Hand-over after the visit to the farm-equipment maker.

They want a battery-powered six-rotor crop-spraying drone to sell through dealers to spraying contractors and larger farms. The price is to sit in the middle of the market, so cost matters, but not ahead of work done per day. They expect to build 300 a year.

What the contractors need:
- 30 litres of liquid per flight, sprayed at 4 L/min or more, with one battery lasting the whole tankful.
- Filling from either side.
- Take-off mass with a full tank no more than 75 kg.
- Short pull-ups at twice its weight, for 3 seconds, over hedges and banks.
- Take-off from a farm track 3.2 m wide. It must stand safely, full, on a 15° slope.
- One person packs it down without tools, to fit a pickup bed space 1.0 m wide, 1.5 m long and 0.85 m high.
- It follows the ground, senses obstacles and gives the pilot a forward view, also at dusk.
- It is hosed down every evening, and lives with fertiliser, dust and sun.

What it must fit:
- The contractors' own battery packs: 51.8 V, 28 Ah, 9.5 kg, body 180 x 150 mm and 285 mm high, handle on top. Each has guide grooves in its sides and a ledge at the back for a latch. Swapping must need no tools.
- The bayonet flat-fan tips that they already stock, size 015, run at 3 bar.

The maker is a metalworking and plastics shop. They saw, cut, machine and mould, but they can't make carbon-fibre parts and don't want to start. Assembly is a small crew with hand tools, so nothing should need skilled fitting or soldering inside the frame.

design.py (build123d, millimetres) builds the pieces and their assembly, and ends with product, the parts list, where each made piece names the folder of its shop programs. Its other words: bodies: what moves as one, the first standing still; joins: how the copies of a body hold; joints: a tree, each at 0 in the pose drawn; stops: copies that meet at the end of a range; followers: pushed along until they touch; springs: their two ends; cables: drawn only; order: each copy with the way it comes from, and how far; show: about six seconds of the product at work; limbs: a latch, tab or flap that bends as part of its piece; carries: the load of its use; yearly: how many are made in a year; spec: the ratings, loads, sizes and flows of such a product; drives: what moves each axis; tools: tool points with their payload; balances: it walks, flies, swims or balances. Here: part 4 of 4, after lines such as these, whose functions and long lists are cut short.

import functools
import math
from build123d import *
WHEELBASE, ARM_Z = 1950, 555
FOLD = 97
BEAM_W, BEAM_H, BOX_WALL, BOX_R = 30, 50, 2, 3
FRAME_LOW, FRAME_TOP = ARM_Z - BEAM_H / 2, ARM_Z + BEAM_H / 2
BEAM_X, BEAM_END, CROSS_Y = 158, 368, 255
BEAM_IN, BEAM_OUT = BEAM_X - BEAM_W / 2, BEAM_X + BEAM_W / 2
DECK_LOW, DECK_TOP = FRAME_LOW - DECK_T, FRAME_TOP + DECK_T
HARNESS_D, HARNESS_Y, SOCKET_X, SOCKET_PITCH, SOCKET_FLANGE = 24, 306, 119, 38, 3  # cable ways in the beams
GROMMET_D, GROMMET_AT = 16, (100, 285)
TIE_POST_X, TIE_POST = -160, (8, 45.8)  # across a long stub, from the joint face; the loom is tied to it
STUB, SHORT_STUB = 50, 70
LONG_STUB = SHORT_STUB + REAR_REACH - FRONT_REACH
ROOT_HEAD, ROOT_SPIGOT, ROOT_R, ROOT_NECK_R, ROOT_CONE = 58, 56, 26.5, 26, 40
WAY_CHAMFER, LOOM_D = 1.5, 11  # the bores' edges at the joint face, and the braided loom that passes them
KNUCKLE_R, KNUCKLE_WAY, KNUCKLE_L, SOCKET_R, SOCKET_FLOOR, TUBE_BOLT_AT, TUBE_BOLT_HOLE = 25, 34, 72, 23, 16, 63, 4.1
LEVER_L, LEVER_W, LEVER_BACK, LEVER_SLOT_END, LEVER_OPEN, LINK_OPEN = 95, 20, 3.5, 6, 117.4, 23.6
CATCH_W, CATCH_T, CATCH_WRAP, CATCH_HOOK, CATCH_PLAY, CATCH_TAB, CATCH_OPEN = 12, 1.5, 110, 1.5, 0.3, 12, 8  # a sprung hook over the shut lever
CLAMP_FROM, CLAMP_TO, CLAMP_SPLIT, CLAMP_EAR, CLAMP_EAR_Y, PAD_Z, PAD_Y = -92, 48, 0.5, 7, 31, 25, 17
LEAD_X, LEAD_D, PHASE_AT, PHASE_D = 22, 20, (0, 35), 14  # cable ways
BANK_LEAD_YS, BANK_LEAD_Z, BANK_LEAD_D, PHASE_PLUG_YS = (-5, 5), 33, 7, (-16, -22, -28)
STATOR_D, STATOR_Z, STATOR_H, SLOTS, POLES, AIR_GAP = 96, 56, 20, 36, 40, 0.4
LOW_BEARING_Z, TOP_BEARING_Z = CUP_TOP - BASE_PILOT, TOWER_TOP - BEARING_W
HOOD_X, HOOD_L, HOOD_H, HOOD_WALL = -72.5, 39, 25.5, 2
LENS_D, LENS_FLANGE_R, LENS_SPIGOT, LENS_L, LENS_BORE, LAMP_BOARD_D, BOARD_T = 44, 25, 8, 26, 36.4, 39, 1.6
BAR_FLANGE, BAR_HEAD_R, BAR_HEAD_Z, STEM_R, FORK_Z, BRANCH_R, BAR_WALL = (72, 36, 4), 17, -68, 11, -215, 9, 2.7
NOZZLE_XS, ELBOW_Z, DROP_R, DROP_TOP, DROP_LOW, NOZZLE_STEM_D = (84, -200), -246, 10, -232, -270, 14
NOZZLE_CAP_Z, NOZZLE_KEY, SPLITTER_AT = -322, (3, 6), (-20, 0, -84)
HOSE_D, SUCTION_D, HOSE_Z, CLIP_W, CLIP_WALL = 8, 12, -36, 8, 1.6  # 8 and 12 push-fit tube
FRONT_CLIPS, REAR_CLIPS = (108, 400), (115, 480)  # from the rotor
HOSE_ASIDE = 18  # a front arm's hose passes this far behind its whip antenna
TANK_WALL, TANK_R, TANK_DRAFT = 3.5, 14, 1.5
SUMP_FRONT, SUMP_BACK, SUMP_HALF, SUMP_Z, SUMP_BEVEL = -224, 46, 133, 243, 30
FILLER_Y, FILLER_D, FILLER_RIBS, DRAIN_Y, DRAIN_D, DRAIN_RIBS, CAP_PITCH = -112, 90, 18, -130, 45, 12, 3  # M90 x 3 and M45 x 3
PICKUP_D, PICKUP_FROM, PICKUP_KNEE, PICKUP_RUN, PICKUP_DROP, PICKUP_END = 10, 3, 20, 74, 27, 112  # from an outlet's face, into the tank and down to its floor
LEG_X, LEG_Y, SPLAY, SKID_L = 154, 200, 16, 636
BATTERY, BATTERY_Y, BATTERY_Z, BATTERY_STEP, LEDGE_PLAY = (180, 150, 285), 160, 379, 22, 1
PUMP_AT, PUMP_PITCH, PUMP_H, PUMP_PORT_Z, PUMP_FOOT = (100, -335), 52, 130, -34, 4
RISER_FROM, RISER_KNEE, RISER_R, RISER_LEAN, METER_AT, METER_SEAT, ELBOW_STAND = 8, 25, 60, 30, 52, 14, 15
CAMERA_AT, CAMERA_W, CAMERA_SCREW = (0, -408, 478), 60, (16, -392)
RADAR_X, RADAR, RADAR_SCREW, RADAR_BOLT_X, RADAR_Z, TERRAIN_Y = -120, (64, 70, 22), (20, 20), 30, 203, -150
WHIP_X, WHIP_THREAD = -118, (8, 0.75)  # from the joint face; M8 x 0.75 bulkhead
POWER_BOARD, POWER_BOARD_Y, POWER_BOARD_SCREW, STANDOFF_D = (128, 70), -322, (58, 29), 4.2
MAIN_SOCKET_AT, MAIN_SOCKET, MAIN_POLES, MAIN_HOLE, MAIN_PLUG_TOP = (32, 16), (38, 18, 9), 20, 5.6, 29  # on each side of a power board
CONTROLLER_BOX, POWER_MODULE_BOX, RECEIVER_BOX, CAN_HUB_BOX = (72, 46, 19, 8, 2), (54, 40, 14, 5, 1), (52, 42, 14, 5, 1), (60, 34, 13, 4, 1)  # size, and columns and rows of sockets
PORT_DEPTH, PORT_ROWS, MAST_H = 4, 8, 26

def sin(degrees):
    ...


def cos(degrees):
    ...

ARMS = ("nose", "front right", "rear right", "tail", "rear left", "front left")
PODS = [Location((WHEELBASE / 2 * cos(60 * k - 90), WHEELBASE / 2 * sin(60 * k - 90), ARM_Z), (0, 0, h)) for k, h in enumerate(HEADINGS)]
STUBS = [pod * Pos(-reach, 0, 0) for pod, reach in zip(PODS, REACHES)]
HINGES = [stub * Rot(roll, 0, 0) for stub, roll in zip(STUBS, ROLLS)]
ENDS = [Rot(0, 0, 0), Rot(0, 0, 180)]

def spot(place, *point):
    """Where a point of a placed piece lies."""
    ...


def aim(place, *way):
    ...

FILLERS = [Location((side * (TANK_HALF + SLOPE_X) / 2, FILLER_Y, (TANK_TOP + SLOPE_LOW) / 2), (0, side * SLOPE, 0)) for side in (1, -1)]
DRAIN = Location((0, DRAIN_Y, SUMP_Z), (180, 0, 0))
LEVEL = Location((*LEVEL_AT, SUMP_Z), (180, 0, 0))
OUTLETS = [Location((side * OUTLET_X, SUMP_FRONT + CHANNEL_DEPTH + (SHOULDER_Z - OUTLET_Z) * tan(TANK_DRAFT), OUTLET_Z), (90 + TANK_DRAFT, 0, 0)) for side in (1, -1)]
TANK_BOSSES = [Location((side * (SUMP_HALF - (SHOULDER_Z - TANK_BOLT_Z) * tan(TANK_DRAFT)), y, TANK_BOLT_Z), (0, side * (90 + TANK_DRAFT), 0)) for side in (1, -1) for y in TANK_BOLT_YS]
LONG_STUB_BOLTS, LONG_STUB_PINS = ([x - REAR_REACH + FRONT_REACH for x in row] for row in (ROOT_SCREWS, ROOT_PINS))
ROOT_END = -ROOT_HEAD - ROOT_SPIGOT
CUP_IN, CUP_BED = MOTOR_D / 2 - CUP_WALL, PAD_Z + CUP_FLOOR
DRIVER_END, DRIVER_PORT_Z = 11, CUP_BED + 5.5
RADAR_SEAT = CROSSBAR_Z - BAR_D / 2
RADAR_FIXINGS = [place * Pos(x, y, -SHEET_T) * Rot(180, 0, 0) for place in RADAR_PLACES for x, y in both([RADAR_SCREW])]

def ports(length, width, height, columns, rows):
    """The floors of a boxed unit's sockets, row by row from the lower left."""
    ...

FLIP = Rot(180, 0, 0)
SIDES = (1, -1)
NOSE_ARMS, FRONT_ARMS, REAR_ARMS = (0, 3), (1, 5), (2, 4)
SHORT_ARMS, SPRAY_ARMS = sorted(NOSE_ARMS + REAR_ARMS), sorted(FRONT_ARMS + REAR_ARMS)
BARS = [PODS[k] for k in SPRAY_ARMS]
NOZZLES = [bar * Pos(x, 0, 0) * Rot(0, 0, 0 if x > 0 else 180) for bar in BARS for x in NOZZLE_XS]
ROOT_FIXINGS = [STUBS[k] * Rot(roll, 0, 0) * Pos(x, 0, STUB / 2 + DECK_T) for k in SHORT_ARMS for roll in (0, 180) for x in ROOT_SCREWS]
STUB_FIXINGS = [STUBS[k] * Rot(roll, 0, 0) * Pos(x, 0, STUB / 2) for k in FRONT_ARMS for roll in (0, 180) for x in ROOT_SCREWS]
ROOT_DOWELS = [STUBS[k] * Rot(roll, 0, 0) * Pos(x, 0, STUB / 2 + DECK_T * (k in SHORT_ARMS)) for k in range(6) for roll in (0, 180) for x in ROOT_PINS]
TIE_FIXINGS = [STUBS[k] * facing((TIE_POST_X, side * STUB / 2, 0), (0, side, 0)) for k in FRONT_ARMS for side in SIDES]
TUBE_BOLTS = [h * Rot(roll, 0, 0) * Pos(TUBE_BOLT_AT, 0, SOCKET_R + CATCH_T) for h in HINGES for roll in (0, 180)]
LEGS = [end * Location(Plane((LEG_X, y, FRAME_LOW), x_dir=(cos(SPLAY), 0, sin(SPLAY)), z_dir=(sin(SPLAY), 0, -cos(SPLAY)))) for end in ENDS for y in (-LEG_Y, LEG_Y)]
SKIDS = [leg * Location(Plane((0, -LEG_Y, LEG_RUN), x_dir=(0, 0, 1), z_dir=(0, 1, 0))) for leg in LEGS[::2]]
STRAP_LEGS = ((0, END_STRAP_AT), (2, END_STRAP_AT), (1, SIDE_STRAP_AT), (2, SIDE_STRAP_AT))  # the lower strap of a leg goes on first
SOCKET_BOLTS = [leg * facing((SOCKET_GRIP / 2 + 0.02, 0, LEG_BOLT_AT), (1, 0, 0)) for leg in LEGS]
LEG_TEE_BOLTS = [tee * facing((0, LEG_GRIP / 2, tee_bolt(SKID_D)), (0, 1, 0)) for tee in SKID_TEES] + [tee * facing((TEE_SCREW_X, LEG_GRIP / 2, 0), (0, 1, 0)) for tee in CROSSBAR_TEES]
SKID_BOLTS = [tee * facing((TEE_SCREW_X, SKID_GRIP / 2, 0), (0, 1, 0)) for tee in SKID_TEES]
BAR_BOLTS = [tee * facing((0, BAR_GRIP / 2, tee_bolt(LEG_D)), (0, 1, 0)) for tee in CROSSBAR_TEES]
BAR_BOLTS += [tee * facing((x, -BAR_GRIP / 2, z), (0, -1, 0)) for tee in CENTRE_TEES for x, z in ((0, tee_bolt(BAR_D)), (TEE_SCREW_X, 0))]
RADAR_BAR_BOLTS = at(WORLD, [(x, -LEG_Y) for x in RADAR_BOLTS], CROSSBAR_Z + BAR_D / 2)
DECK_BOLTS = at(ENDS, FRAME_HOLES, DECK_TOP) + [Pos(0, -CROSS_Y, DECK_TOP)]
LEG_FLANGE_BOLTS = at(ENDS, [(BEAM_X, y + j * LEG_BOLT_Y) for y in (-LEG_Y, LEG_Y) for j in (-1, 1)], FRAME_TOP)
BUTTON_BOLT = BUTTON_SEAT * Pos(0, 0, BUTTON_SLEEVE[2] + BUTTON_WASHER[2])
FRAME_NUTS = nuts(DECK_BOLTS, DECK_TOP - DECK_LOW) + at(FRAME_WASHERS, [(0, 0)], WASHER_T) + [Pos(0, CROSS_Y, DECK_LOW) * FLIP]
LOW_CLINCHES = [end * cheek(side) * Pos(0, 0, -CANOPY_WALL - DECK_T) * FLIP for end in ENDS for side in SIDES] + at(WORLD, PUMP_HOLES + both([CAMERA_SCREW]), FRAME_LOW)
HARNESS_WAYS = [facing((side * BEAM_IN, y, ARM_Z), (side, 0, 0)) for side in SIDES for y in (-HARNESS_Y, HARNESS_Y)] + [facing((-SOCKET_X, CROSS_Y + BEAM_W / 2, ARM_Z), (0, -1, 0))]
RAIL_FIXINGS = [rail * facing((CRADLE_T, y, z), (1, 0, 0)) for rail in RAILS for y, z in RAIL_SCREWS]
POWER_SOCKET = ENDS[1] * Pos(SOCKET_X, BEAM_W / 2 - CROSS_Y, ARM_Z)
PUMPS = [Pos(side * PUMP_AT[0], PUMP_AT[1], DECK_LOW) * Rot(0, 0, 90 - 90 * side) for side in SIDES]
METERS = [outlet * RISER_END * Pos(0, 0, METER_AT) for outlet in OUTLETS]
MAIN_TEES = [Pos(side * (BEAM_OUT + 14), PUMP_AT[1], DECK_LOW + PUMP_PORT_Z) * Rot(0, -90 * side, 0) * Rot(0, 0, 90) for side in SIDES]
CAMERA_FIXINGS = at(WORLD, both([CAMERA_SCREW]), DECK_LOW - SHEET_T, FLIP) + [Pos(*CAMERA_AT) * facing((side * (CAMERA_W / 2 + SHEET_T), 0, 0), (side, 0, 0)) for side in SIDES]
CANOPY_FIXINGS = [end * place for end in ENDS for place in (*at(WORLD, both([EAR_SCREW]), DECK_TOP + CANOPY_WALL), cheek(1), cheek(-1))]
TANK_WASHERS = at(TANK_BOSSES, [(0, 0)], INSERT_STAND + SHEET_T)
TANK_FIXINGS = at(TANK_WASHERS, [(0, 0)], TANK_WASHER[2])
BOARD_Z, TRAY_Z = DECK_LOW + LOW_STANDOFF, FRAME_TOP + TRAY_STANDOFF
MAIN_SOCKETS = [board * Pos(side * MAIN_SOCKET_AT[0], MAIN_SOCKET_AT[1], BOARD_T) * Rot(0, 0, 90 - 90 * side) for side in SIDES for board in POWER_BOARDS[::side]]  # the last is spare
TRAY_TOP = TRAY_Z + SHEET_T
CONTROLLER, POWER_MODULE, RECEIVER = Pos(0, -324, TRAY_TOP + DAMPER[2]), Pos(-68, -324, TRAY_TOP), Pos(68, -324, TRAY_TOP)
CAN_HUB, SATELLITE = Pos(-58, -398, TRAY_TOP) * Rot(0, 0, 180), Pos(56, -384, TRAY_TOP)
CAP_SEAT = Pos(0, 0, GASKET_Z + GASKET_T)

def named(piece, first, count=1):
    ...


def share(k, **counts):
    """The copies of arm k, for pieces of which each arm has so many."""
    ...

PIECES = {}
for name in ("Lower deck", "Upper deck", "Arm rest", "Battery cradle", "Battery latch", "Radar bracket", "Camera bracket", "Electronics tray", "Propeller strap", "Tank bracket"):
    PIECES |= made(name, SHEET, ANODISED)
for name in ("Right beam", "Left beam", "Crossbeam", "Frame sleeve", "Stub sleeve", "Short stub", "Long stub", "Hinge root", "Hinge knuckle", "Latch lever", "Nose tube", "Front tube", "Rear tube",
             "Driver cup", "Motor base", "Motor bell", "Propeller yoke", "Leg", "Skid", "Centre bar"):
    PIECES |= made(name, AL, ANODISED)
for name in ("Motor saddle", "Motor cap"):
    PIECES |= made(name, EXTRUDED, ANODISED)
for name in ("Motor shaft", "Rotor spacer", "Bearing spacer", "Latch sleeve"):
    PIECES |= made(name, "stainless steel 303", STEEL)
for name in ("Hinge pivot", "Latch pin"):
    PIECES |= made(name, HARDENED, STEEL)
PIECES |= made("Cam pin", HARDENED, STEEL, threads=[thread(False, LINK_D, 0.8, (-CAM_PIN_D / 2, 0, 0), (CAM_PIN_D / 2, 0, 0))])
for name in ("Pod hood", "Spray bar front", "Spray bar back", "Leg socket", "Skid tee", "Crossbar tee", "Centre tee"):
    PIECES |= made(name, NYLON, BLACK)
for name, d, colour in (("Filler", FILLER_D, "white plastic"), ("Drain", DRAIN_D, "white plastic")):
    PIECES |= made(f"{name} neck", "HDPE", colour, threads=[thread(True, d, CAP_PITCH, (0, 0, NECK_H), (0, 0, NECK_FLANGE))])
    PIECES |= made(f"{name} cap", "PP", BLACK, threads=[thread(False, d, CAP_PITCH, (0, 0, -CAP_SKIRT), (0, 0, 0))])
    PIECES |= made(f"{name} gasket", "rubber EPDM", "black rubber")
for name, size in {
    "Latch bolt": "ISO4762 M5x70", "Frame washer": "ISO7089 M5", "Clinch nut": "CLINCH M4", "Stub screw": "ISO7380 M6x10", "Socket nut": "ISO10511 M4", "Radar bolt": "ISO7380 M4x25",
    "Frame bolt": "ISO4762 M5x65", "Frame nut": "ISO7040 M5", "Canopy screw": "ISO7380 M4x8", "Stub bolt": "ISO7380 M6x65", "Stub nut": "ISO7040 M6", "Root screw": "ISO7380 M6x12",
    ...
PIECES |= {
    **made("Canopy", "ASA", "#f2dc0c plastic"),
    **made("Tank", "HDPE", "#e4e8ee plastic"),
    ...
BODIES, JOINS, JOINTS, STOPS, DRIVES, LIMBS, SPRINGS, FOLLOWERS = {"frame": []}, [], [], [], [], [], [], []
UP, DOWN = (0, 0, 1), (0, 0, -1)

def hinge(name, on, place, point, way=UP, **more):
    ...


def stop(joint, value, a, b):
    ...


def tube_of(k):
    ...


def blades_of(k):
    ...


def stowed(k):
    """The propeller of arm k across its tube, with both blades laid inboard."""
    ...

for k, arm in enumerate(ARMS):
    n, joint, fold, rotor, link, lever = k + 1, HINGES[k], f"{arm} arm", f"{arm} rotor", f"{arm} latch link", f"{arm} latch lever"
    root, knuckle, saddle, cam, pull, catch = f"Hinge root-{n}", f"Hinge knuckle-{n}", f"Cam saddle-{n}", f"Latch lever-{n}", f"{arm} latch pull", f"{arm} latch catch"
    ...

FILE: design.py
for k, side in enumerate(("right", "left")):
    BODIES[f"{side} pump"], BODIES[f"{side} filler cap"] = share(k, Pump_rotor=1), share(k, Filler_cap=1, Filler_gasket=1, Breather_valve=1)
    hinge(f"{side} pump", "frame", PUMPS[k], (0, 0, -90))
    hinge(f"{side} filler cap", "frame", FILLERS[k], (0, 0, 0), type="screw", pitch=CAP_PITCH, range=[0, 1440], comes_out=True)
    DRIVES.append({"joint": f"{side} pump", "by": share(k, Pump_case=1, Pump_rotor=1), "rated": 0.13, "peak": 0.3, "speed": 3500 * 6, "brake": False})
    JOINS += [[*share(k, Filler_neck=1), "Tank-1", "weld"], [*share(k, Filler_screen=1, Filler_neck=1), "rests"], [*share(k, Filler_gasket=1, Filler_cap=1), "press"],
              [*share(k, Tank_outlet=1, Outlet_bush=1), "press"], [*share(k, Pickup_tube=1, Tank_outlet=1), "press"], [*share(k, Outlet_filter=1, Pickup_tube=1), "press"],
              [*share(k, Riser_hose=1, Tank_outlet=1), "press"], [*share(k, Flow_meter=1, Riser_hose=1), "press"],
              [f"Pump tube-{k + 1}", f"Pump case-{k + 1}", "press"], [f"Hose tee-{k + 5}", f"Pump tube-{k + 1}", "press"], [*share(k, Tank_pad=1), f"{side.title()} beam-1", "glue"]]
    JOINS += [[end, f"Skid-{k + 1}", "press"] for end in share(k, Skid_cap=2)] + [[post, f"Lower deck-{k + 1}", "press"] for post in share(k, Board_standoff=4)]
    JOINS += [[nut, f"{side.title()} beam-1", "crimp"] for nut in share(k, Rivet_nut=2)] + [[pin, f"Long stub-{k + 1}", "press"] for pin in share(k, Stub_pin=2)]
JOINS += [[fitting, "Tank-1", "weld"] for fitting in (*named("Drain neck", 0, 2), *named("Tank boss", 0, 4))] + [[post, "Upper deck-1", "press"] for post in named("Tray standoff", 0, 4)]
JOINS += [[unit, "Electronics tray-1", "glue"] for unit in ("Controller damper-1", "Power module-1", "Radio receiver-1", "CAN hub-1", "Satellite receiver-1")]
JOINS += [["Flight controller-1", "Controller damper-1", "glue"], ["Drain gasket-1", "Drain cap-1", "press"]]
JOINS += [[f"Main socket-{k + 1}", f"Power board-{n}", "solder"] for k, n in enumerate((1, 2, 2, 1))] + [["Stop pin-1", "Upper deck-2", "press"]]
JOINS += [[plug, f"Main socket-{k + 1}", "press"] for k, plug in enumerate([*named("Main plug", 0, 3), "Socket cap-1"])]
JOINS += [[cushion, "Battery cradle-1", "glue"] for cushion in named("Battery cushion", 0, 4)]
JOINS += [[f"Road strap-{j + 1}", f"Leg-{k + 1}", "press"] for j, (k, _) in enumerate(STRAP_LEGS)]
CLINCHED = [f"Lower deck-{n}" for n in (1, 1, 2, 2)] + ["Lower deck-1"] * (len(LOW_CLINCHES) - 4) + [f"Upper deck-{n}" for n in (1, 1, 2, 2)]
JOINS += [[f"Clinch nut-{k + 1}", deck, "press"] for k, deck in enumerate(CLINCHED)]
BODIES["drain cap"], BODIES["battery plug"] = ["Drain cap-1", "Drain gasket-1"], ["Battery plug-1"]
hinge("drain cap", "frame", DRAIN, (0, 0, 0), type="screw", pitch=CAP_PITCH, range=[0, 1440], comes_out=True)
hinge("battery plug", "frame", POWER_SOCKET, (0, 18, 0), type="slide", range=[0, 30], comes_out=True, holds_by=["Battery socket-1", "Battery plug-1"])
BODIES["battery"], BODIES["battery latch"] = ["Battery-1"], ["Battery latch-1"]
hinge("battery latch", "frame", BUTTON_BOLT, (0, 0, 0), range=[0, 90], holds_by=["Wave washer-1", "Battery latch-1"])
for value in (0, 90):
    stop("battery latch", value, "Battery latch-1", "Stop pin-1")
# The pack stays down by its weight and under the turn button, and is lifted out by hand
hinge("battery", "frame", Pos(0, BATTERY_Y, BATTERY_Z), (0, 0, 0), type="slide", range=[0, 330], comes_out=True, after={"battery plug": 30, "battery latch": 90}, holds_by="hand")
stop("battery", 0, "Battery-1", "Battery cushion-1")
stop("battery plug", 0, "Battery plug-1", "Battery socket-1")


# ---- Order of assembly
def put(copies, way=UP, travel=60, place=Location()):
    return {"put": [copies] if isinstance(copies, str) else copies, "from": aim(place, *way), "travel": travel}


def driven(piece, places, first=0, way=1, travel=70):
    """Screws come along their own axes, nuts too; those of one direction go in one step."""
    steps = {}
    for k, place in enumerate(places):
        steps.setdefault(tuple(round(v, 4) + 0 for v in aim(place, 0, 0, way)), []).append(f"{piece}-{first + k + 1}")
    return [{"put": copies, "from": heading, "travel": travel} for heading, copies in steps.items()]


def group(name, *steps):
    return {"group": name, "steps": list(steps)}


def arm_steps(k):
    n, pod, joint, out, back = k + 1, PODS[k], HINGES[k], (1, 0, 0), (-1, 0, 0)
    bearing = lambda j: [f"Bearing outer ring-{2 * k + j}", f"Bearing inner ring-{2 * k + j}"]
    clips = [put(share(SPRAY_ARMS.index(k), Hose_clip=2), out, 560, pod)] if k in SPRAY_ARMS else []
    return [
        # The rotor is pressed home with the anvil under the lower inner ring, while the upper outer ring slides in: no force passes the balls
        group(f"rotor {n}", put(f"Motor bell-{n}"), put(f"Magnet ring-{n}", DOWN), put(f"Motor shaft-{n}"), put(f"Rotor spacer-{n}", DOWN), put(bearing(2), DOWN), put(f"Bearing spacer-{n}", DOWN)),
        group(f"motor {n}", put(f"Motor base-{n}"), put(f"Phase grommet-{n}"), put(bearing(1), DOWN), put(f"Bearing spring-{n}"), put(f"Stator-{n}"), put(f"@rotor {n}"), put(f"Shaft washer-{n}", DOWN), put(f"Shaft screw-{n}", DOWN)),
        group(f"pod {n}", put(f"Motor saddle-{n}"), put(f"Driver cup-{n}"), put(share(k, Lead_bush=2), back, 10, pod), put(share(k, Cup_screw=4)), put(f"Motor driver-{n}"), put(f"Capacitor bank-{n}"), put(f"Pod hood-{n}"),
              put(f"Hood screw-{n}"), put(f"@motor {n}"), put(share(k, Base_screw=4), DOWN)),
        group(f"lamp {n}", put(f"Lamp lens-{n}"), put(f"Lamp board-{n}", back, 30, pod)),
        group(f"arm {n}", put(f"Hinge knuckle-{n}"), put(f"Cam saddle-{n}", out, 60, joint), put(f"Latch catch-{n}", out, 30, joint), put(tube_of(k), out, 70, joint),
              *driven("Tube bolt", TUBE_BOLTS[2 * k:2 * n], 2 * k, travel=20), *clips,
              put(f"@pod {n}"), put(f"@lamp {n}", out, 40, pod), put(f"Motor cap-{n}", DOWN), put(f"Pod pin-{n}", DOWN, 20), put(share(k, Clamp_screw=4), DOWN)),
        put(f"@arm {n}", out, 60, joint), put(share(k, Hinge_spacer=2), (0, 1, 0), 30, joint), put(f"Hinge pivot-{n}", DOWN, 60, joint),
        *[put(part, UP, 30, joint) for part in share(k, Pivot_spring=1, Pivot_washer=1, Pivot_screw=1)], put(f"Latch pin-{n}", UP, 40, joint),
        group(f"lever {n}", put(f"Latch lever-{n}"), put(f"Cam pin-{n}", UP, 30, joint)), {"put": [f"@lever {n}"], "path": [aim(joint, 1.5, 0, 0), aim(joint, 0, -40, 0)]},
        put(f"Latch spring-{n}", (0, -1, 0), 30, joint), put(f"Latch link-{n}", back, 65, joint),
    ]


def bar_steps(b):
    n, bar = b + 1, BARS[b]
    return [
        group(f"spray bar {n}", put(f"Spray bar back-{n}"), *[put(share(2 * b + j, Nozzle_body=1, Nozzle_cap=1), (0, -1, 0), 50, bar) for j in (0, 1)],
              put(f"Spray bar front-{n}", (0, -1, 0), 50, bar), put(share(b, Bar_joining_screw=3), (0, -1, 0), 30, bar)),
        put(f"@spray bar {n}", DOWN), put(share(b, Bar_screw=4), DOWN, 20), put(f"Hose tee-{n}", (-1, 0, 0), 40, bar),
    ]


def propeller_steps(k):
    n, washers = k + 1, share(k, Blade_washer=4)
    return [
        group(f"propeller {n}", put(f"Propeller yoke-{n}"), put(washers[::2]), put(blades_of(k)), put(washers[1::2]), put(f"Propeller strap-{n}"), put(share(k, Blade_bolt=2)), put(share(k, Blade_nut=2), DOWN, 20)),
        put(f"@propeller {n}"), put(share(k, Yoke_screw=4)),
    ]


def outlet_steps(k):
    """The filter goes through the bush first, and the pick-up follows along its slope."""
    n, moves = k + 1, ((0, 0, PICKUP_KNEE - TANK_WALL / 2), (0, PICKUP_DROP, PICKUP_RUN), (0, 0, 80))
    return [
        group(f"outlet {n}", put(f"Tank outlet-{n}"), put(f"Pickup tube-{n}", DOWN, 30, OUTLETS[k]), put(f"Outlet filter-{n}", DOWN, 30, OUTLETS[k])),
        put(f"Outlet bush-{n}", UP, 20, OUTLETS[k]), {"put": [f"@outlet {n}"], "path": [aim(OUTLETS[k], *move) for move in moves]},
    ]


def trestle(end, legs):
    """A crossbar with its two legs."""
    steps = [put(f"Crossbar-{end}")]
    for k in legs:
        steps += [put(f"Crossbar tee-{k + 1}", (1, 0, 0), 50, LEGS[k]), put(f"Leg-{k + 1}", UP, 350, LEGS[k]), *[put(f"Road strap-{j + 1}", DOWN, z + 50, LEGS[k]) for j, (leg, z) in enumerate(STRAP_LEGS) if leg == k], put(f"Leg socket-{k + 1}", DOWN, 70, LEGS[k]), put(f"Skid tee-{k + 1}", UP, 50, LEGS[k])]
    return group(f"trestle {end}", *steps)


GEAR_BOLTS = SOCKET_BOLTS + LEG_TEE_BOLTS + SKID_BOLTS + BAR_BOLTS + RADAR_BAR_BOLTS
FIRST_LEG_BOLT = len(DECK_BOLTS)
FIRST_CRADLE_BOLT = FIRST_LEG_BOLT + len(LEG_FLANGE_BOLTS)
ORDER = [
    put(named("Lower deck", 0, 2)), *driven("Clinch nut", LOW_CLINCHES, travel=10), put(named("Board standoff", 0, 8), DOWN), put(named("Grommet", 0, 2) + named("Blind grommet", 0, 2)),
    *[group(f"board {n}", put(f"Power board-{n}"), put([f"Main socket-{n}", f"Main socket-{5 - n}"])) for n in (1, 2)], put("@board 1"), put("@board 2"), put(named("Board screw", 0, 8)),
    *[put(share(k, Pump_case=1, Pump_rotor=1), DOWN) for k in (0, 1)], put(named("Pump screw", 0, 8), DOWN, 20),
    group("rear crossbeam", put("Crossbeam-2"), put("Battery socket-1", (0, -1, 0)), put(named("Socket screw", 0, 2), (0, -1, 0)), put(named("Socket nut", 0, 2), (0, 1, 0), 20)),
    *[group(f"long stub {j + 1}", put(f"Long stub-{j + 1}"), put(f"Tie post-{j + 1}", (1, 0, 0), 120, STUBS[k]), *driven("Tie screw", TIE_FIXINGS[2 * j:2 * j + 2], 2 * j, travel=20)) for j, k in enumerate(FRONT_ARMS)],
    put(["Right beam-1", "Left beam-1"]), put(named("Rivet nut", 0, 4), DOWN, 20), put("Crossbeam-1"), put("@rear crossbeam"), put(named("Short stub", 0, 4)), put("@long stub 1"), put("@long stub 2"),
    *driven("Harness grommet", HARNESS_WAYS, way=-1, travel=10), put(named("Frame sleeve", 0, len(FRAME_NUTS))), put(named("Stub sleeve", 0, 4)),
    *[group(f"root {k + 1}", put(f"Hinge root-{k + 1}"), put(f"Loom seal-{k + 1}", (-1, 0, 0), 20, STUBS[k])) for k in range(6)], *[put(f"@root {k + 1}", (1, 0, 0), 80, STUBS[k]) for k in range(6)],
    group("front upper deck", put("Upper deck-1"), put(named("Tray standoff", 0, 4) + named("Clinch nut", len(LOW_CLINCHES), 2), DOWN)), put("@front upper deck"),
    group("rear upper deck", put("Upper deck-2"), put(named("Clinch nut", len(LOW_CLINCHES) + 2, 2), DOWN)), put("@rear upper deck"),
    *driven("Root pin", ROOT_DOWELS, travel=20), put(named("Stub pin", 0, 4), travel=70), put("Stop pin-1"),
    *driven("Root screw", ROOT_FIXINGS, travel=20), *driven("Stub screw", STUB_FIXINGS, travel=20), put(named("Stub bolt", 0, 4), travel=80), put(named("Stub nut", 0, 4), DOWN, 20),
    put(named("Frame bolt", 0, FIRST_LEG_BOLT), travel=80), put(named("Frame nut", 0, FIRST_LEG_BOLT), DOWN, 20), put(named("Whip antenna", 0, 2), DOWN),
    group("cradle", put("Battery cradle-1"), put(named("Battery cushion", 0, 4)), put(named("Battery rail", 0, 2), travel=180), *driven("Rail screw", RAIL_FIXINGS, travel=20)), put("@cradle", DOWN), put(named("Arm rest", 0, 2)),
    put(named("Frame bolt", FIRST_CRADLE_BOLT, 8), travel=80), put(named("Frame washer", 8, 8), DOWN, 20), put(named("Frame nut", FIRST_CRADLE_BOLT, 8), DOWN, 20),
    put("Camera bracket-1", DOWN), put(named("Camera screw", 0, 2), DOWN), put(["Camera-1", *named("Camera lamp", 0, 2)], (0, -1, 0)), *driven("Camera screw", CAMERA_FIXINGS[2:], 2, travel=20),
    trestle(1, (0, 3)), trestle(2, (1, 2)),
    group("radars", put("Radar bracket-1"), put("Obstacle radar-1", (0, -1, 0)), put("Terrain radar-1", DOWN), *driven("Radar screw", RADAR_FIXINGS, travel=20)),
    group("landing gear", put("@trestle 1"), put("Centre tee-1", (0, 1, 0)), put("Centre bar-1", (0, 1, 0)), put("Centre tee-2", (0, 1, 0)), put("@trestle 2", (0, 1, 0)),
          put(named("Skid", 0, 2), (0, 1, 0), 600), *driven("Skid cap", [skid * turned for skid in SKIDS for turned in (Rot(0, 0, 0), FLIP)]), put("@radars", DOWN),
          *driven("Leg bolt", SOCKET_BOLTS + LEG_TEE_BOLTS), *driven("Skid bolt", SKID_BOLTS), *driven("Crossbar bolt", BAR_BOLTS), *driven("Radar bolt", RADAR_BAR_BOLTS),
          *driven("Gear nut", GEAR_BOLTS, way=-1, travel=20)),
    put("@landing gear", DOWN, 100), put(named("Frame bolt", FIRST_LEG_BOLT, 8), travel=80), put(named("Frame washer", 0, 8), DOWN, 20), put(named("Frame nut", FIRST_LEG_BOLT, 8), DOWN, 20),
    *[step for k in range(6) for step in arm_steps(k)], put([*named("Main plug", 0, 3), "Socket cap-1"]),
    group("electronics", put("Electronics tray-1"), put("Controller damper-1"), put(["Flight controller-1", "Power module-1", "Radio receiver-1", "CAN hub-1", "Satellite receiver-1"])),
    put("@electronics"), put(named("Tray screw", 0, 4)), put(named("Canopy", 0, 2), travel=120), *driven("Canopy screw", CANOPY_FIXINGS, travel=20), put(named("Tank pad", 0, 2)),
    group("tank", put("Tank-1"), *driven("Filler neck", FILLERS), *driven("Filler screen", FILLERS), put(named("Drain neck", 0, 2), DOWN), put(named("Drain gasket", 0, 2), DOWN),
          *driven("Tank boss", TANK_BOSSES), *outlet_steps(0), *outlet_steps(1), put("Level sensor-1", DOWN, 440), put("Drain cap-1", DOWN), *driven("Filler gasket", FILLERS), *driven("Filler cap", FILLERS),
          *driven("Breather valve", FILLERS)),
    put("@tank", travel=460), *[put(f"Tank bracket-{k + 1}", (side, 0, 0)) for k, side in enumerate(SIDES)], put(named("Bracket washer", 0, 4), DOWN, 20), put(named("Bracket screw", 0, 4), DOWN, 20),
    *driven("Tank washer", TANK_WASHERS, travel=20), *driven("Tank bolt", TANK_FIXINGS, travel=20), put(named("Riser hose", 0, 2), (0, 1, 0), 20, OUTLETS[0]), put(named("Flow meter", 0, 2), UP, 20, METERS[0]),
    *driven("Pump tube", MAIN_TEES, way=-1, travel=30), *driven("Hose tee", MAIN_TEES, 4, -1, 30),
    *[step for b in range(4) for step in bar_steps(b)], *[step for k in range(6) for step in propeller_steps(k)],
    put("Battery-1", travel=380), put("Latch sleeve-1"), put("Battery latch-1"), put("Wave washer-1"), put("Latch washer-1"), put("Latch bolt-1", travel=80), put(f"Frame nut-{len(FRAME_NUTS)}", DOWN, 20), put("Battery plug-1"),
]


# ---- Cables and hoses
def lead(d, finish, *runs):
    """Each run is a body, a place and points in it: (x, y, z), or (x, y, z, heading)."""
    marks = [(body, Vector(spot(place, *p[:3])), Vector(aim(place, *p[3])) if len(p) > 3 else None) for body, place, points in runs for p in points]
    through = []
    for k, (body, point, heading) in enumerate(marks):
        before, after = point - marks[max(k - 1, 0)][1], marks[min(k + 1, len(marks) - 1)][1] - point
        heading = heading or sum((v.normalized() for v in (before, after) if v.length), Vector())
        through.append([body, [round(v, 1) for v in point], [round(v, 3) for v in heading.normalized()]])
    return {"d": d, "finish": finish, "through": through}


def fixed(*points, place=Location()):
    return ("frame", place, points)


RIGHT, LEFT, AFT, FORE = (1, 0, 0), (-1, 0, 0), (0, 1, 0), (0, -1, 0)
RED, BLACK_LEAD, HOSE = "#b01c14 rubber", "black rubber", "#d9d6c8 plastic"
BOARD_TOP = BOARD_Z + BOARD_T
BAYS, BAY_SIDES = [ENDS[k in (2, 3, 4)] for k in range(6)], (0, 1, -1, 0, 1, -1)  # each arm's bay, and its side there
MOTOR_PLUGS, PLUG_POLES, PLUG_SETBACK = (-32, 0, 32), 5.45, 24.5  # along the power board's outer edge
AUX_PLUGS = [(-52, -6), (52, -6), (0, 24)]  # left pump, right pump, power module
COIL_FROM, COIL_R, COIL_PITCH, COIL_QUARTERS, LOOM_END = 80, 12, 100, 11, -15
HATCH_Y = -372


def loom_start(k):
    """Where an arm's three leads enter their sheath, in the coordinates of its bay."""
    side = BAY_SIDES[k]
    return (1.2 * MOTOR_PLUGS[side + 1], POWER_BOARD_Y - POWER_BOARD[1] / 2 - 21, BOARD_TOP + 8, (side, -1, 0.2))


def loom(k):
    """Twisted power leads and the signal lead in a braided sheath. The root's seal grips it; its coil in the tube pays out the 50 mm that folding takes, and draws them back."""
    body, aside = f"{ARMS[k]} arm", 14 * BAY_SIDES[k]
    stub = [(LONG_STUB_PINS[1] - 8, aside, 0, RIGHT), (LONG_STUB_BOLTS[0], aside, 3, RIGHT), (TIE_POST_X, aside / 2, (TIE_POST[0] + LOOM_D) / 2, RIGHT)] if k in FRONT_ARMS else []
    coil = [(COIL_FROM + COIL_PITCH * j / 4, COIL_R * cos(90 * j), COIL_R * sin(90 * j), (COIL_PITCH / math.tau, -COIL_R * sin(90 * j), COIL_R * cos(90 * j))) for j in range(COIL_QUARTERS + 1)]
    return lead(LOOM_D, BLACK_LEAD, fixed(loom_start(k), place=BAYS[k]), fixed(*stub, (ROOT_END - 2, 0, 0, RIGHT), (-20, 0, 0, RIGHT), place=STUBS[k]),
                (body, STUBS[k], [(SOCKET_FLOOR, 0, 0, RIGHT), *coil, (coil[-1][0] + COIL_PITCH / 3, 0, 0, RIGHT)]), (body, PODS[k], [(LOOM_END, 0, 0, RIGHT)]))


def along_beam(side, x, z, rise):
    """From the rear bay to the front one, inside a side beam."""
    inward, outward = (-side, 0, 0), (side, 0, 0)
    return fixed((side * (BEAM_IN - 4), HARNESS_Y, ARM_Z + z, outward), (side * x, HARNESS_Y - 26, ARM_Z + rise, FORE), (side * x, 26 - HARNESS_Y, ARM_Z + rise, FORE), (side * (BEAM_IN - 4), -HARNESS_Y, ARM_Z + z, inward))


UNITS = {"controller": (CONTROLLER, CONTROLLER_BOX), "power": (POWER_MODULE, POWER_MODULE_BOX), "radio": (RECEIVER, RECEIVER_BOX), "hub": (CAN_HUB, CAN_HUB_BOX)}
SOCKETS = {  # one lead to a socket, in the order of ports()
    "controller": ["left pump", "rear left", "front left", "nose", "tail", "front right", "rear right", "right pump", "power", "hub", "left meter", "level", "right meter", "spare", "satellite", "radio"],
    "power": ["hub", "radio", "camera", "controller", "battery"],
    "radio": ["controller", "camera", "left antenna", "right antenna", "power"],
    "hub": ["controller", "obstacle radar", "terrain radar", "power"],
}


def leaves(unit, name):
    place, box = UNITS[unit]
    x, y, z = ports(*box)[SOCKETS[unit].index(name)]
    return fixed((x, y, z, FORE), (x, y - PORT_DEPTH - 4, z, FORE), place=place)


def enters(unit, name):
    _, place, points = leaves(unit, name)
    return fixed(*[(*p[:3], AFT) for p in reversed(points)], place=place)


def hatch(x, y, way=DOWN):
    """Through the tray, so far from the middle of its opening's rear half."""
    return fixed((x, HATCH_Y + y, TRAY_TOP, way))


def down_grommet(side, u, v):
    x, y = side * GROMMET_AT[0] + u, v - GROMMET_AT[1]
    return fixed((x, y, FRAME_LOW + 6, DOWN), (x, y, DECK_LOW - 6, DOWN))


# Rails:
#   51.8 V from the battery (28 Ah; 165 A in loaded hover, 240 A rated, 460 A for 3 s at twice the weight, where the controller caps the sum of the throttles): two 4 AWG leads, the anti-spark plug,
#     two 4 AWG leads to a keyed plug on the rear power board, and two 8 AWG leads in the right beam, with a plug at each end, to the front one. Plugs and the pack's fuse are named by their
#     lasting current; 3 s of peak warm no lead by more than 30 K. Pulling the battery's plug cuts every drive; the aircraft has no stop button, brakes, encoders or fans.
#   Each rotor: an XT90 of its bay's board, two twisted 12 AWG leads in the arm's loom, the driver in the pod (28 A hover, 40 A rated, 111 A for 3 s), two leads to its capacitors, and three 12 AWG
#     phase leads (58 A rated, 118 A for 3 s), long enough to be plugged in before the cup is shut. Its pulse and data lead ends on the flight controller. The driver's 12 V output feeds the lamp board (20 mA).
#   Each pump (1.2 A, driver built in) and the power module: a fused XT30 of the front board. The flight controller starts and meters each pump by a pulse lead, and reads its flow meter.
#   12 V, 5 A from the power module: CAN hub, both radars, radio receiver and camera. 5 V, 3 A: flight controller, satellite receiver, flow meters, level sensor.
# Both power boards are coated against spray, and the rear one's three idle outlets are filled with silicone
CABLES, MAIN_LEAD_Z = [], ARM_Z - BOARD_TOP
for pole, colour in ((1, RED), (-1, BLACK_LEAD)):
    z, plug_end = 5 * pole, (MAIN_SOCKET[0] / 2, 0, MAIN_LEAD_Z + 5 * pole)
    CABLES.append(lead(9.5, BLACK_LEAD, ("battery", Pos(-68, BATTERY_Y + 28, BATTERY_Z + BATTERY[2]), [(-z, 0, 8, UP), (-26, 17, 42 - z, (-1, 0.6, 0))]), ("battery plug", POWER_SOCKET, [(-z, 18, 100, DOWN), (-z, 18, 50, DOWN)])))
    CABLES.append(lead(9.5, colour, fixed((*plug_end, RIGHT), place=MAIN_SOCKETS[1]), fixed((SOCKET_X, -CROSS_Y - 19, ARM_Z + z, AFT), (SOCKET_X, BEAM_W / 2 - CROSS_Y, ARM_Z + z, AFT), place=ENDS[1])))
    CABLES.append(lead(7, colour, fixed((*plug_end, RIGHT), place=MAIN_SOCKETS[2]), along_beam(1, BEAM_X + 8.5, 0.8 * z, 0.8 * z), fixed((*plug_end, LEFT), place=MAIN_SOCKETS[0])))
for k, arm in enumerate(ARMS):
    bay, side, body, pod = BAYS[k], BAY_SIDES[k], f"{arm} arm", PODS[k]
    *start, heading = loom_start(k)
    CABLES.append(loom(k))
    for pole, colour in ((-1, RED), (1, BLACK_LEAD)):
        plug = (MOTOR_PLUGS[side + 1] + pole * PLUG_POLES, POWER_BOARD_Y - POWER_BOARD[1] / 2, BOARD_TOP + 4)
        CABLES.append(lead(4.5, colour, fixed((*plug, FORE), (start[0] + 2.4 * pole, *start[1:], heading), place=bay)))
        CABLES.append(lead(4.5, colour, (body, pod, [(LOOM_END, 2.4 * pole, -1, RIGHT), (LEAD_X + 1, 4.5 * pole, PAD_Z - 3, UP), (DRIVER_END, 4.5 * pole, DRIVER_PORT_Z, LEFT)])))
        CABLES.append(lead(4, colour, (body, pod, [(HOOD_X + 12.6, BANK_LEAD_YS[pole > 0], BANK_LEAD_Z, RIGHT), (-CUP_IN + 4, BANK_LEAD_YS[pole > 0], BANK_LEAD_Z, RIGHT), (-31, BANK_LEAD_YS[pole > 0], CUP_BED + 2.5, RIGHT)])))
    CABLES.append(lead(3, BLACK_LEAD, (body, pod, [(LOOM_END, 0, 3, RIGHT), (LEAD_X - 2, 0, PAD_Z - 3, UP), (DRIVER_END, 0, DRIVER_PORT_Z, LEFT)])))
    level = (k - 3) * 5
    aft = [fixed((spot(bay, 50 * side, 0, 0)[0], 350, ARM_Z + 17), (-108, HARNESS_Y + 24, ARM_Z + 12 + level)), along_beam(-1, BEAM_X + 8, level, 10 + 0.8 * level), fixed((-84, -332, ARM_Z + 14 + level))] if k in (2, 3, 4) else []
    lane = ports(*CONTROLLER_BOX)[SOCKETS["controller"].index(arm)][0] / 2
    CABLES.append(lead(3, BLACK_LEAD, fixed((*start[:2], start[2] + 3, tuple(-v for v in heading)), place=bay), *aft, hatch(lane, 3, UP), enters("controller", arm)))
    for j, y in enumerate(PHASE_PLUG_YS):
        u, v, r, z = PHASE_AT[0] + 2.7 * sin(120 * j - 120), PHASE_AT[1] - 2.7 * cos(120 * j + 60), 34 + 4.6 * j, DRIVER_PORT_Z + 1
        CABLES.append(lead(4.5, BLACK_LEAD, (body, pod, [(u, v, STATOR_Z - 2, DOWN), (u, v, LOW_BEARING_Z, DOWN), (16, r - 11, z + 1), (r, 0, z, FORE), (20, y, DRIVER_PORT_Z, LEFT), (DRIVER_END - 4, y, DRIVER_PORT_Z, LEFT)])))
    CABLES.append(lead(2, RED, (body, pod, [(CLAMP_TO - LENS_SPIGOT - BOARD_T, 0, 0, LEFT), (LEAD_X + 6, 0, PAD_Z - 8, UP), (LEAD_X + 6, 0, CUP_BED, UP), (DRIVER_END, 12, DRIVER_PORT_Z, LEFT)])))
MODULE_Z = TRAY_TOP + 7
CABLES += [
    lead(4, RED, fixed((AUX_PLUGS[2][0], POWER_BOARD_Y + AUX_PLUGS[2][1], BOARD_TOP + 10, UP), (-6, -335, FRAME_TOP - 10, FORE)), hatch(-10, -2, UP), fixed((-34, -366, MODULE_Z + 4)), enters("power", "battery")),
    lead(3, BLACK_LEAD, leaves("power", "controller"), fixed((-44, -362, MODULE_Z + 10, RIGHT)), enters("controller", "power")),
    lead(3, BLACK_LEAD, leaves("power", "hub"), enters("hub", "power")),
    lead(3, BLACK_LEAD, leaves("hub", "controller"), enters("controller", "hub")),
    lead(3, BLACK_LEAD, leaves("radio", "controller"), fixed((39, -361, MODULE_Z + 5, LEFT)), enters("controller", "radio")),
    lead(3, RED, leaves("power", "radio"), fixed((-40, -366, MODULE_Z + 16, RIGHT), (60, -362, MODULE_Z + 12, RIGHT)), enters("radio", "power")),
    lead(2.5, RED, leaves("power", "camera"), fixed((-32, -372, MODULE_Z + 7, RIGHT)), hatch(-9, -8), fixed((-68, -296, ARM_Z + 18)), down_grommet(-1, -3, -2),
         fixed((-60, -292, 500), (-30, -345, 480, FORE), (-8, CAMERA_AT[1] + 12, CAMERA_AT[2], FORE))),
    lead(3, BLACK_LEAD, fixed((-25, 0, MAST_H + 4, LEFT), place=SATELLITE), enters("controller", "satellite")),
    lead(3, BLACK_LEAD, leaves("radio", "camera"), fixed((30, -368, MODULE_Z + 2, LEFT)), hatch(14, -3), fixed((70, -300, ARM_Z + 20)), down_grommet(1, -3, -2),
         fixed((60, -292, 500), (30, -345, 480, FORE), (8, CAMERA_AT[1] + 12, CAMERA_AT[2], FORE))),
    lead(2.5, BLACK_LEAD, leaves("controller", "level"), hatch(0, -2), fixed((66, -294, ARM_Z + 20)), down_grommet(1, 0, 4),
         fixed((92, -262, 470), (90, -240, 300, DOWN), (70, -190, SUMP_Z - 22, AFT), (52, -80, SUMP_Z - 46), (*spot(LEVEL * CAP_SEAT, 0, 0, 8), UP))),
]
for j, radar in enumerate(((RADAR_X - 20, -LEG_Y - 30, RADAR_Z + RADAR[1] / 2, DOWN), (RADAR_X - 6 - RADAR[0] / 2, TERRAIN_Y - 20, RADAR_SEAT - 12, RIGHT))):
    way = [(-216, -LEG_Y - 26, 300), (-176, -LEG_Y - 28, 266)] if j == 0 else [(-222, -LEG_Y - 26, 280), (-196, -LEG_Y - 18, 180)]
    CABLES.append(lead(3, BLACK_LEAD, leaves("hub", ("obstacle radar", "terrain radar")[j]), fixed((-34, HATCH_Y + 4 + 4 * j, MODULE_Z + 2, RIGHT)), hatch(-15, 3.2 * j - 5), fixed((-70, -300, ARM_Z + 20)),
                       down_grommet(-1, 3, 3.2 * j - 1.6), fixed((-140, -256, 490), (-176, -LEG_Y - 26, 440), *way, radar)))

for k, side in enumerate(SIDES):
    name, out, inward, port = ("right", "left")[k], (side, 0, 0), (-side, 0, 0), DECK_LOW + PUMP_PORT_Z
    pump_top = (side * PUMP_AT[0], PUMP_AT[1] + 34, DECK_LOW - 30, FORE)
    CABLES += [
        lead(4, BLACK_LEAD, fixed((side * AUX_PLUGS[1][0], POWER_BOARD_Y + AUX_PLUGS[1][1], BOARD_TOP + 10, UP), (side * 82, -322, ARM_Z + 18)), down_grommet(side, 2.5 * side, -1.5), fixed(pump_top)),
        lead(2, BLACK_LEAD, leaves("controller", f"{name} pump"), hatch(side * 13.5, 3), fixed((side * 74, -306, ARM_Z + 21)), down_grommet(side, 0, -4.5), fixed(pump_top)),
        lead(2.5, BLACK_LEAD, leaves("controller", f"{name} meter"), hatch(side * 5, -2), fixed((side * 70, -296, ARM_Z + 22)), down_grommet(side, 2.5 * side, 3),
             fixed((side * 84, -274, 430), (*spot(METERS[k], side * 18, -4, 0), inward))),
        lead(2.5, BLACK_LEAD, leaves("radio", f"{name} antenna"), fixed((32, -366 - 2 * side, MODULE_Z, LEFT)), hatch(8 + 2 * side, -6), fixed((8 + 2 * side, HATCH_Y - 6, FRAME_TOP - 4, DOWN)),
             fixed((-ROOT_HEAD - LONG_STUB + 6, -8 * side, -17, RIGHT), (WHIP_X - 30, -8 * side, -14, RIGHT), (WHIP_X, 0, 5 - STUB / 2, DOWN), place=STUBS[FRONT_ARMS[k]])),
        # Liquid: filter, pick-up, flow meter, pump, tee; at 3 bar the eight nozzles give 4.7 L/min
        lead(SUCTION_D, HOSE, fixed((0, 0, METER_SEAT, UP), (0, 0, 30, UP), place=METERS[k]), fixed((side * 14, -300, 468), (side * (PUMP_AT[0] - 46), PUMP_AT[1], port, out), (side * (PUMP_AT[0] - 32), PUMP_AT[1], port, out))),
    ]
for b, k in enumerate(SPRAY_ARMS):
    side, body, pod = 1 if k < 3 else -1, f"{ARMS[k]} arm", PODS[k]
    x, y, z = MAIN_TEES[side < 0].position
    if k in FRONT_ARMS:
        start, clips = [fixed((x, y, z, FORE), (x, y - 22, z, FORE)), fixed((WHIP_X, side * HOSE_ASIDE, HOSE_Z - 8, RIGHT), place=STUBS[k]), (body, STUBS[k], [(20, 0, HOSE_Z - 9, RIGHT)])], FRONT_CLIPS
    else:
        start = [fixed((x, y, z, AFT), (x, y + 22, z, AFT), (side * (BEAM_OUT + 9), -240, FRAME_LOW - 2, AFT), (side * (BEAM_OUT + 9), 330, FRAME_LOW - 6, AFT)), (body, STUBS[k], [(24, 0, HOSE_Z - 6, RIGHT)])]
        clips = REAR_CLIPS
    sx, _, sz = SPLITTER_AT
    CABLES.append(lead(HOSE_D, HOSE, *start, (body, pod, [*[(-s, 0, HOSE_Z, RIGHT) for s in reversed(clips)], (-68, 0, HOSE_Z - 2, RIGHT), (sx, 0, sz + 18, DOWN), (sx, 0, sz, DOWN)])))
    for way, nozzle in zip((1, -1), NOZZLE_XS):
        heading = (0, way, 0)
        side_x = math.copysign(STEM_R + 5, nozzle)
        CABLES.append(lead(HOSE_D, HOSE, (body, pod, [(sx, 0, sz, heading), (sx, 16 * way, sz, heading), ((sx + side_x) / 2, 30 * way, sz - 36), (side_x, 10 * way, FORK_Z + 56, DOWN),
                                                      (0.55 * nozzle, 0, FORK_Z + 10 - abs(nozzle) / 40), (0.9 * nozzle, 0, DROP_TOP + 22), (nozzle, 0, DROP_TOP + 5, DOWN), (nozzle, 0, DROP_TOP - 8, DOWN)])))

SPIN = {f"{arm} rotor": -1 if k % 2 else 1 for k, arm in enumerate(ARMS)} | {"right pump": 1, "left pump": 1}
TURNED = {joint: 1440 * way for joint, way in SPIN.items()}
STOWED = {joint: angle + TURNED.get(joint, 0) for k in range(6) for joint, angle in stowed(k).items()}


def each(part, value, arms=range(6)):
    return {f"{ARMS[k]} {part}": value for k in arms}


SHOW = [
    {"light": True, "seconds": 0.3}, {"move": TURNED, "seconds": 3, "steady": True}, {"move": STOWED | each("latch catch", CATCH_OPEN), "seconds": 0.5},
    {"move": each("latch lever", LEVER_OPEN), "seconds": 0.3}, {"move": each("latch link", LINK_OPEN), "seconds": 0.2},
    {"move": each("arm", FOLD, SHORT_ARMS), "seconds": 0.7}, {"move": each("arm", FOLD, FRONT_ARMS), "seconds": 0.7},
    {"move": each("arm", 0, FRONT_ARMS), "seconds": 0.5}, {"move": each("arm", 0, SHORT_ARMS), "seconds": 0.5}, {"move": each("latch link", 0), "seconds": 0.2},
    {"move": each("latch lever", 0), "seconds": 0.3}, {"move": {joint: TURNED.get(joint, 0) for joint in STOWED} | each("latch catch", 0), "seconds": 0.4},
]
FLOWS = [
    {"of": "water", "bar": 0.5, "in": spot(OUTLETS[0], 0, 0, -6), "out": spot(METERS[0], 0, 0, 26), "bore": 8},
    {"of": "water", "bar": 3, "in": spot(NOZZLES[0], 0, 0, DROP_TOP), "out": spot(NOZZLES[0], 0, 0, NOZZLE_CAP_Z - 28), "bore": 1},
]
FULL_THRUST = 274  # newtons from one rotor

product = {
    "name": "JT-30L-606 agricultural spraying hexacopter",
    "yearly": 300,
    "pieces": PIECES,
    "bodies": BODIES,
    "joins": JOINS,
    "joints": JOINTS,
    "stops": STOPS,
    "limbs": LIMBS,
    "springs": SPRINGS,
    "followers": FOLLOWERS,
    "drives": DRIVES,
    "tools": [{"on": "Tank-1", "at": [0, -100, 500], "payload_kg": 30}],
    "balances": True,
    "cables": CABLES,
    "order": ORDER,
    "show": SHOW,
    "carries": [{"on": ["Tank-1"], "newtons": 300}],
    "spec": {"grams": 37000, "volts": 51.8, "watts": 8400, "flows": FLOWS, "loads": [{"on": "Motor saddle-3", "newtons": FULL_THRUST, "way": UP, "at": spot(PODS[2], 0, 0, PAD_Z)}]},  # 27.5 kg and the battery
}
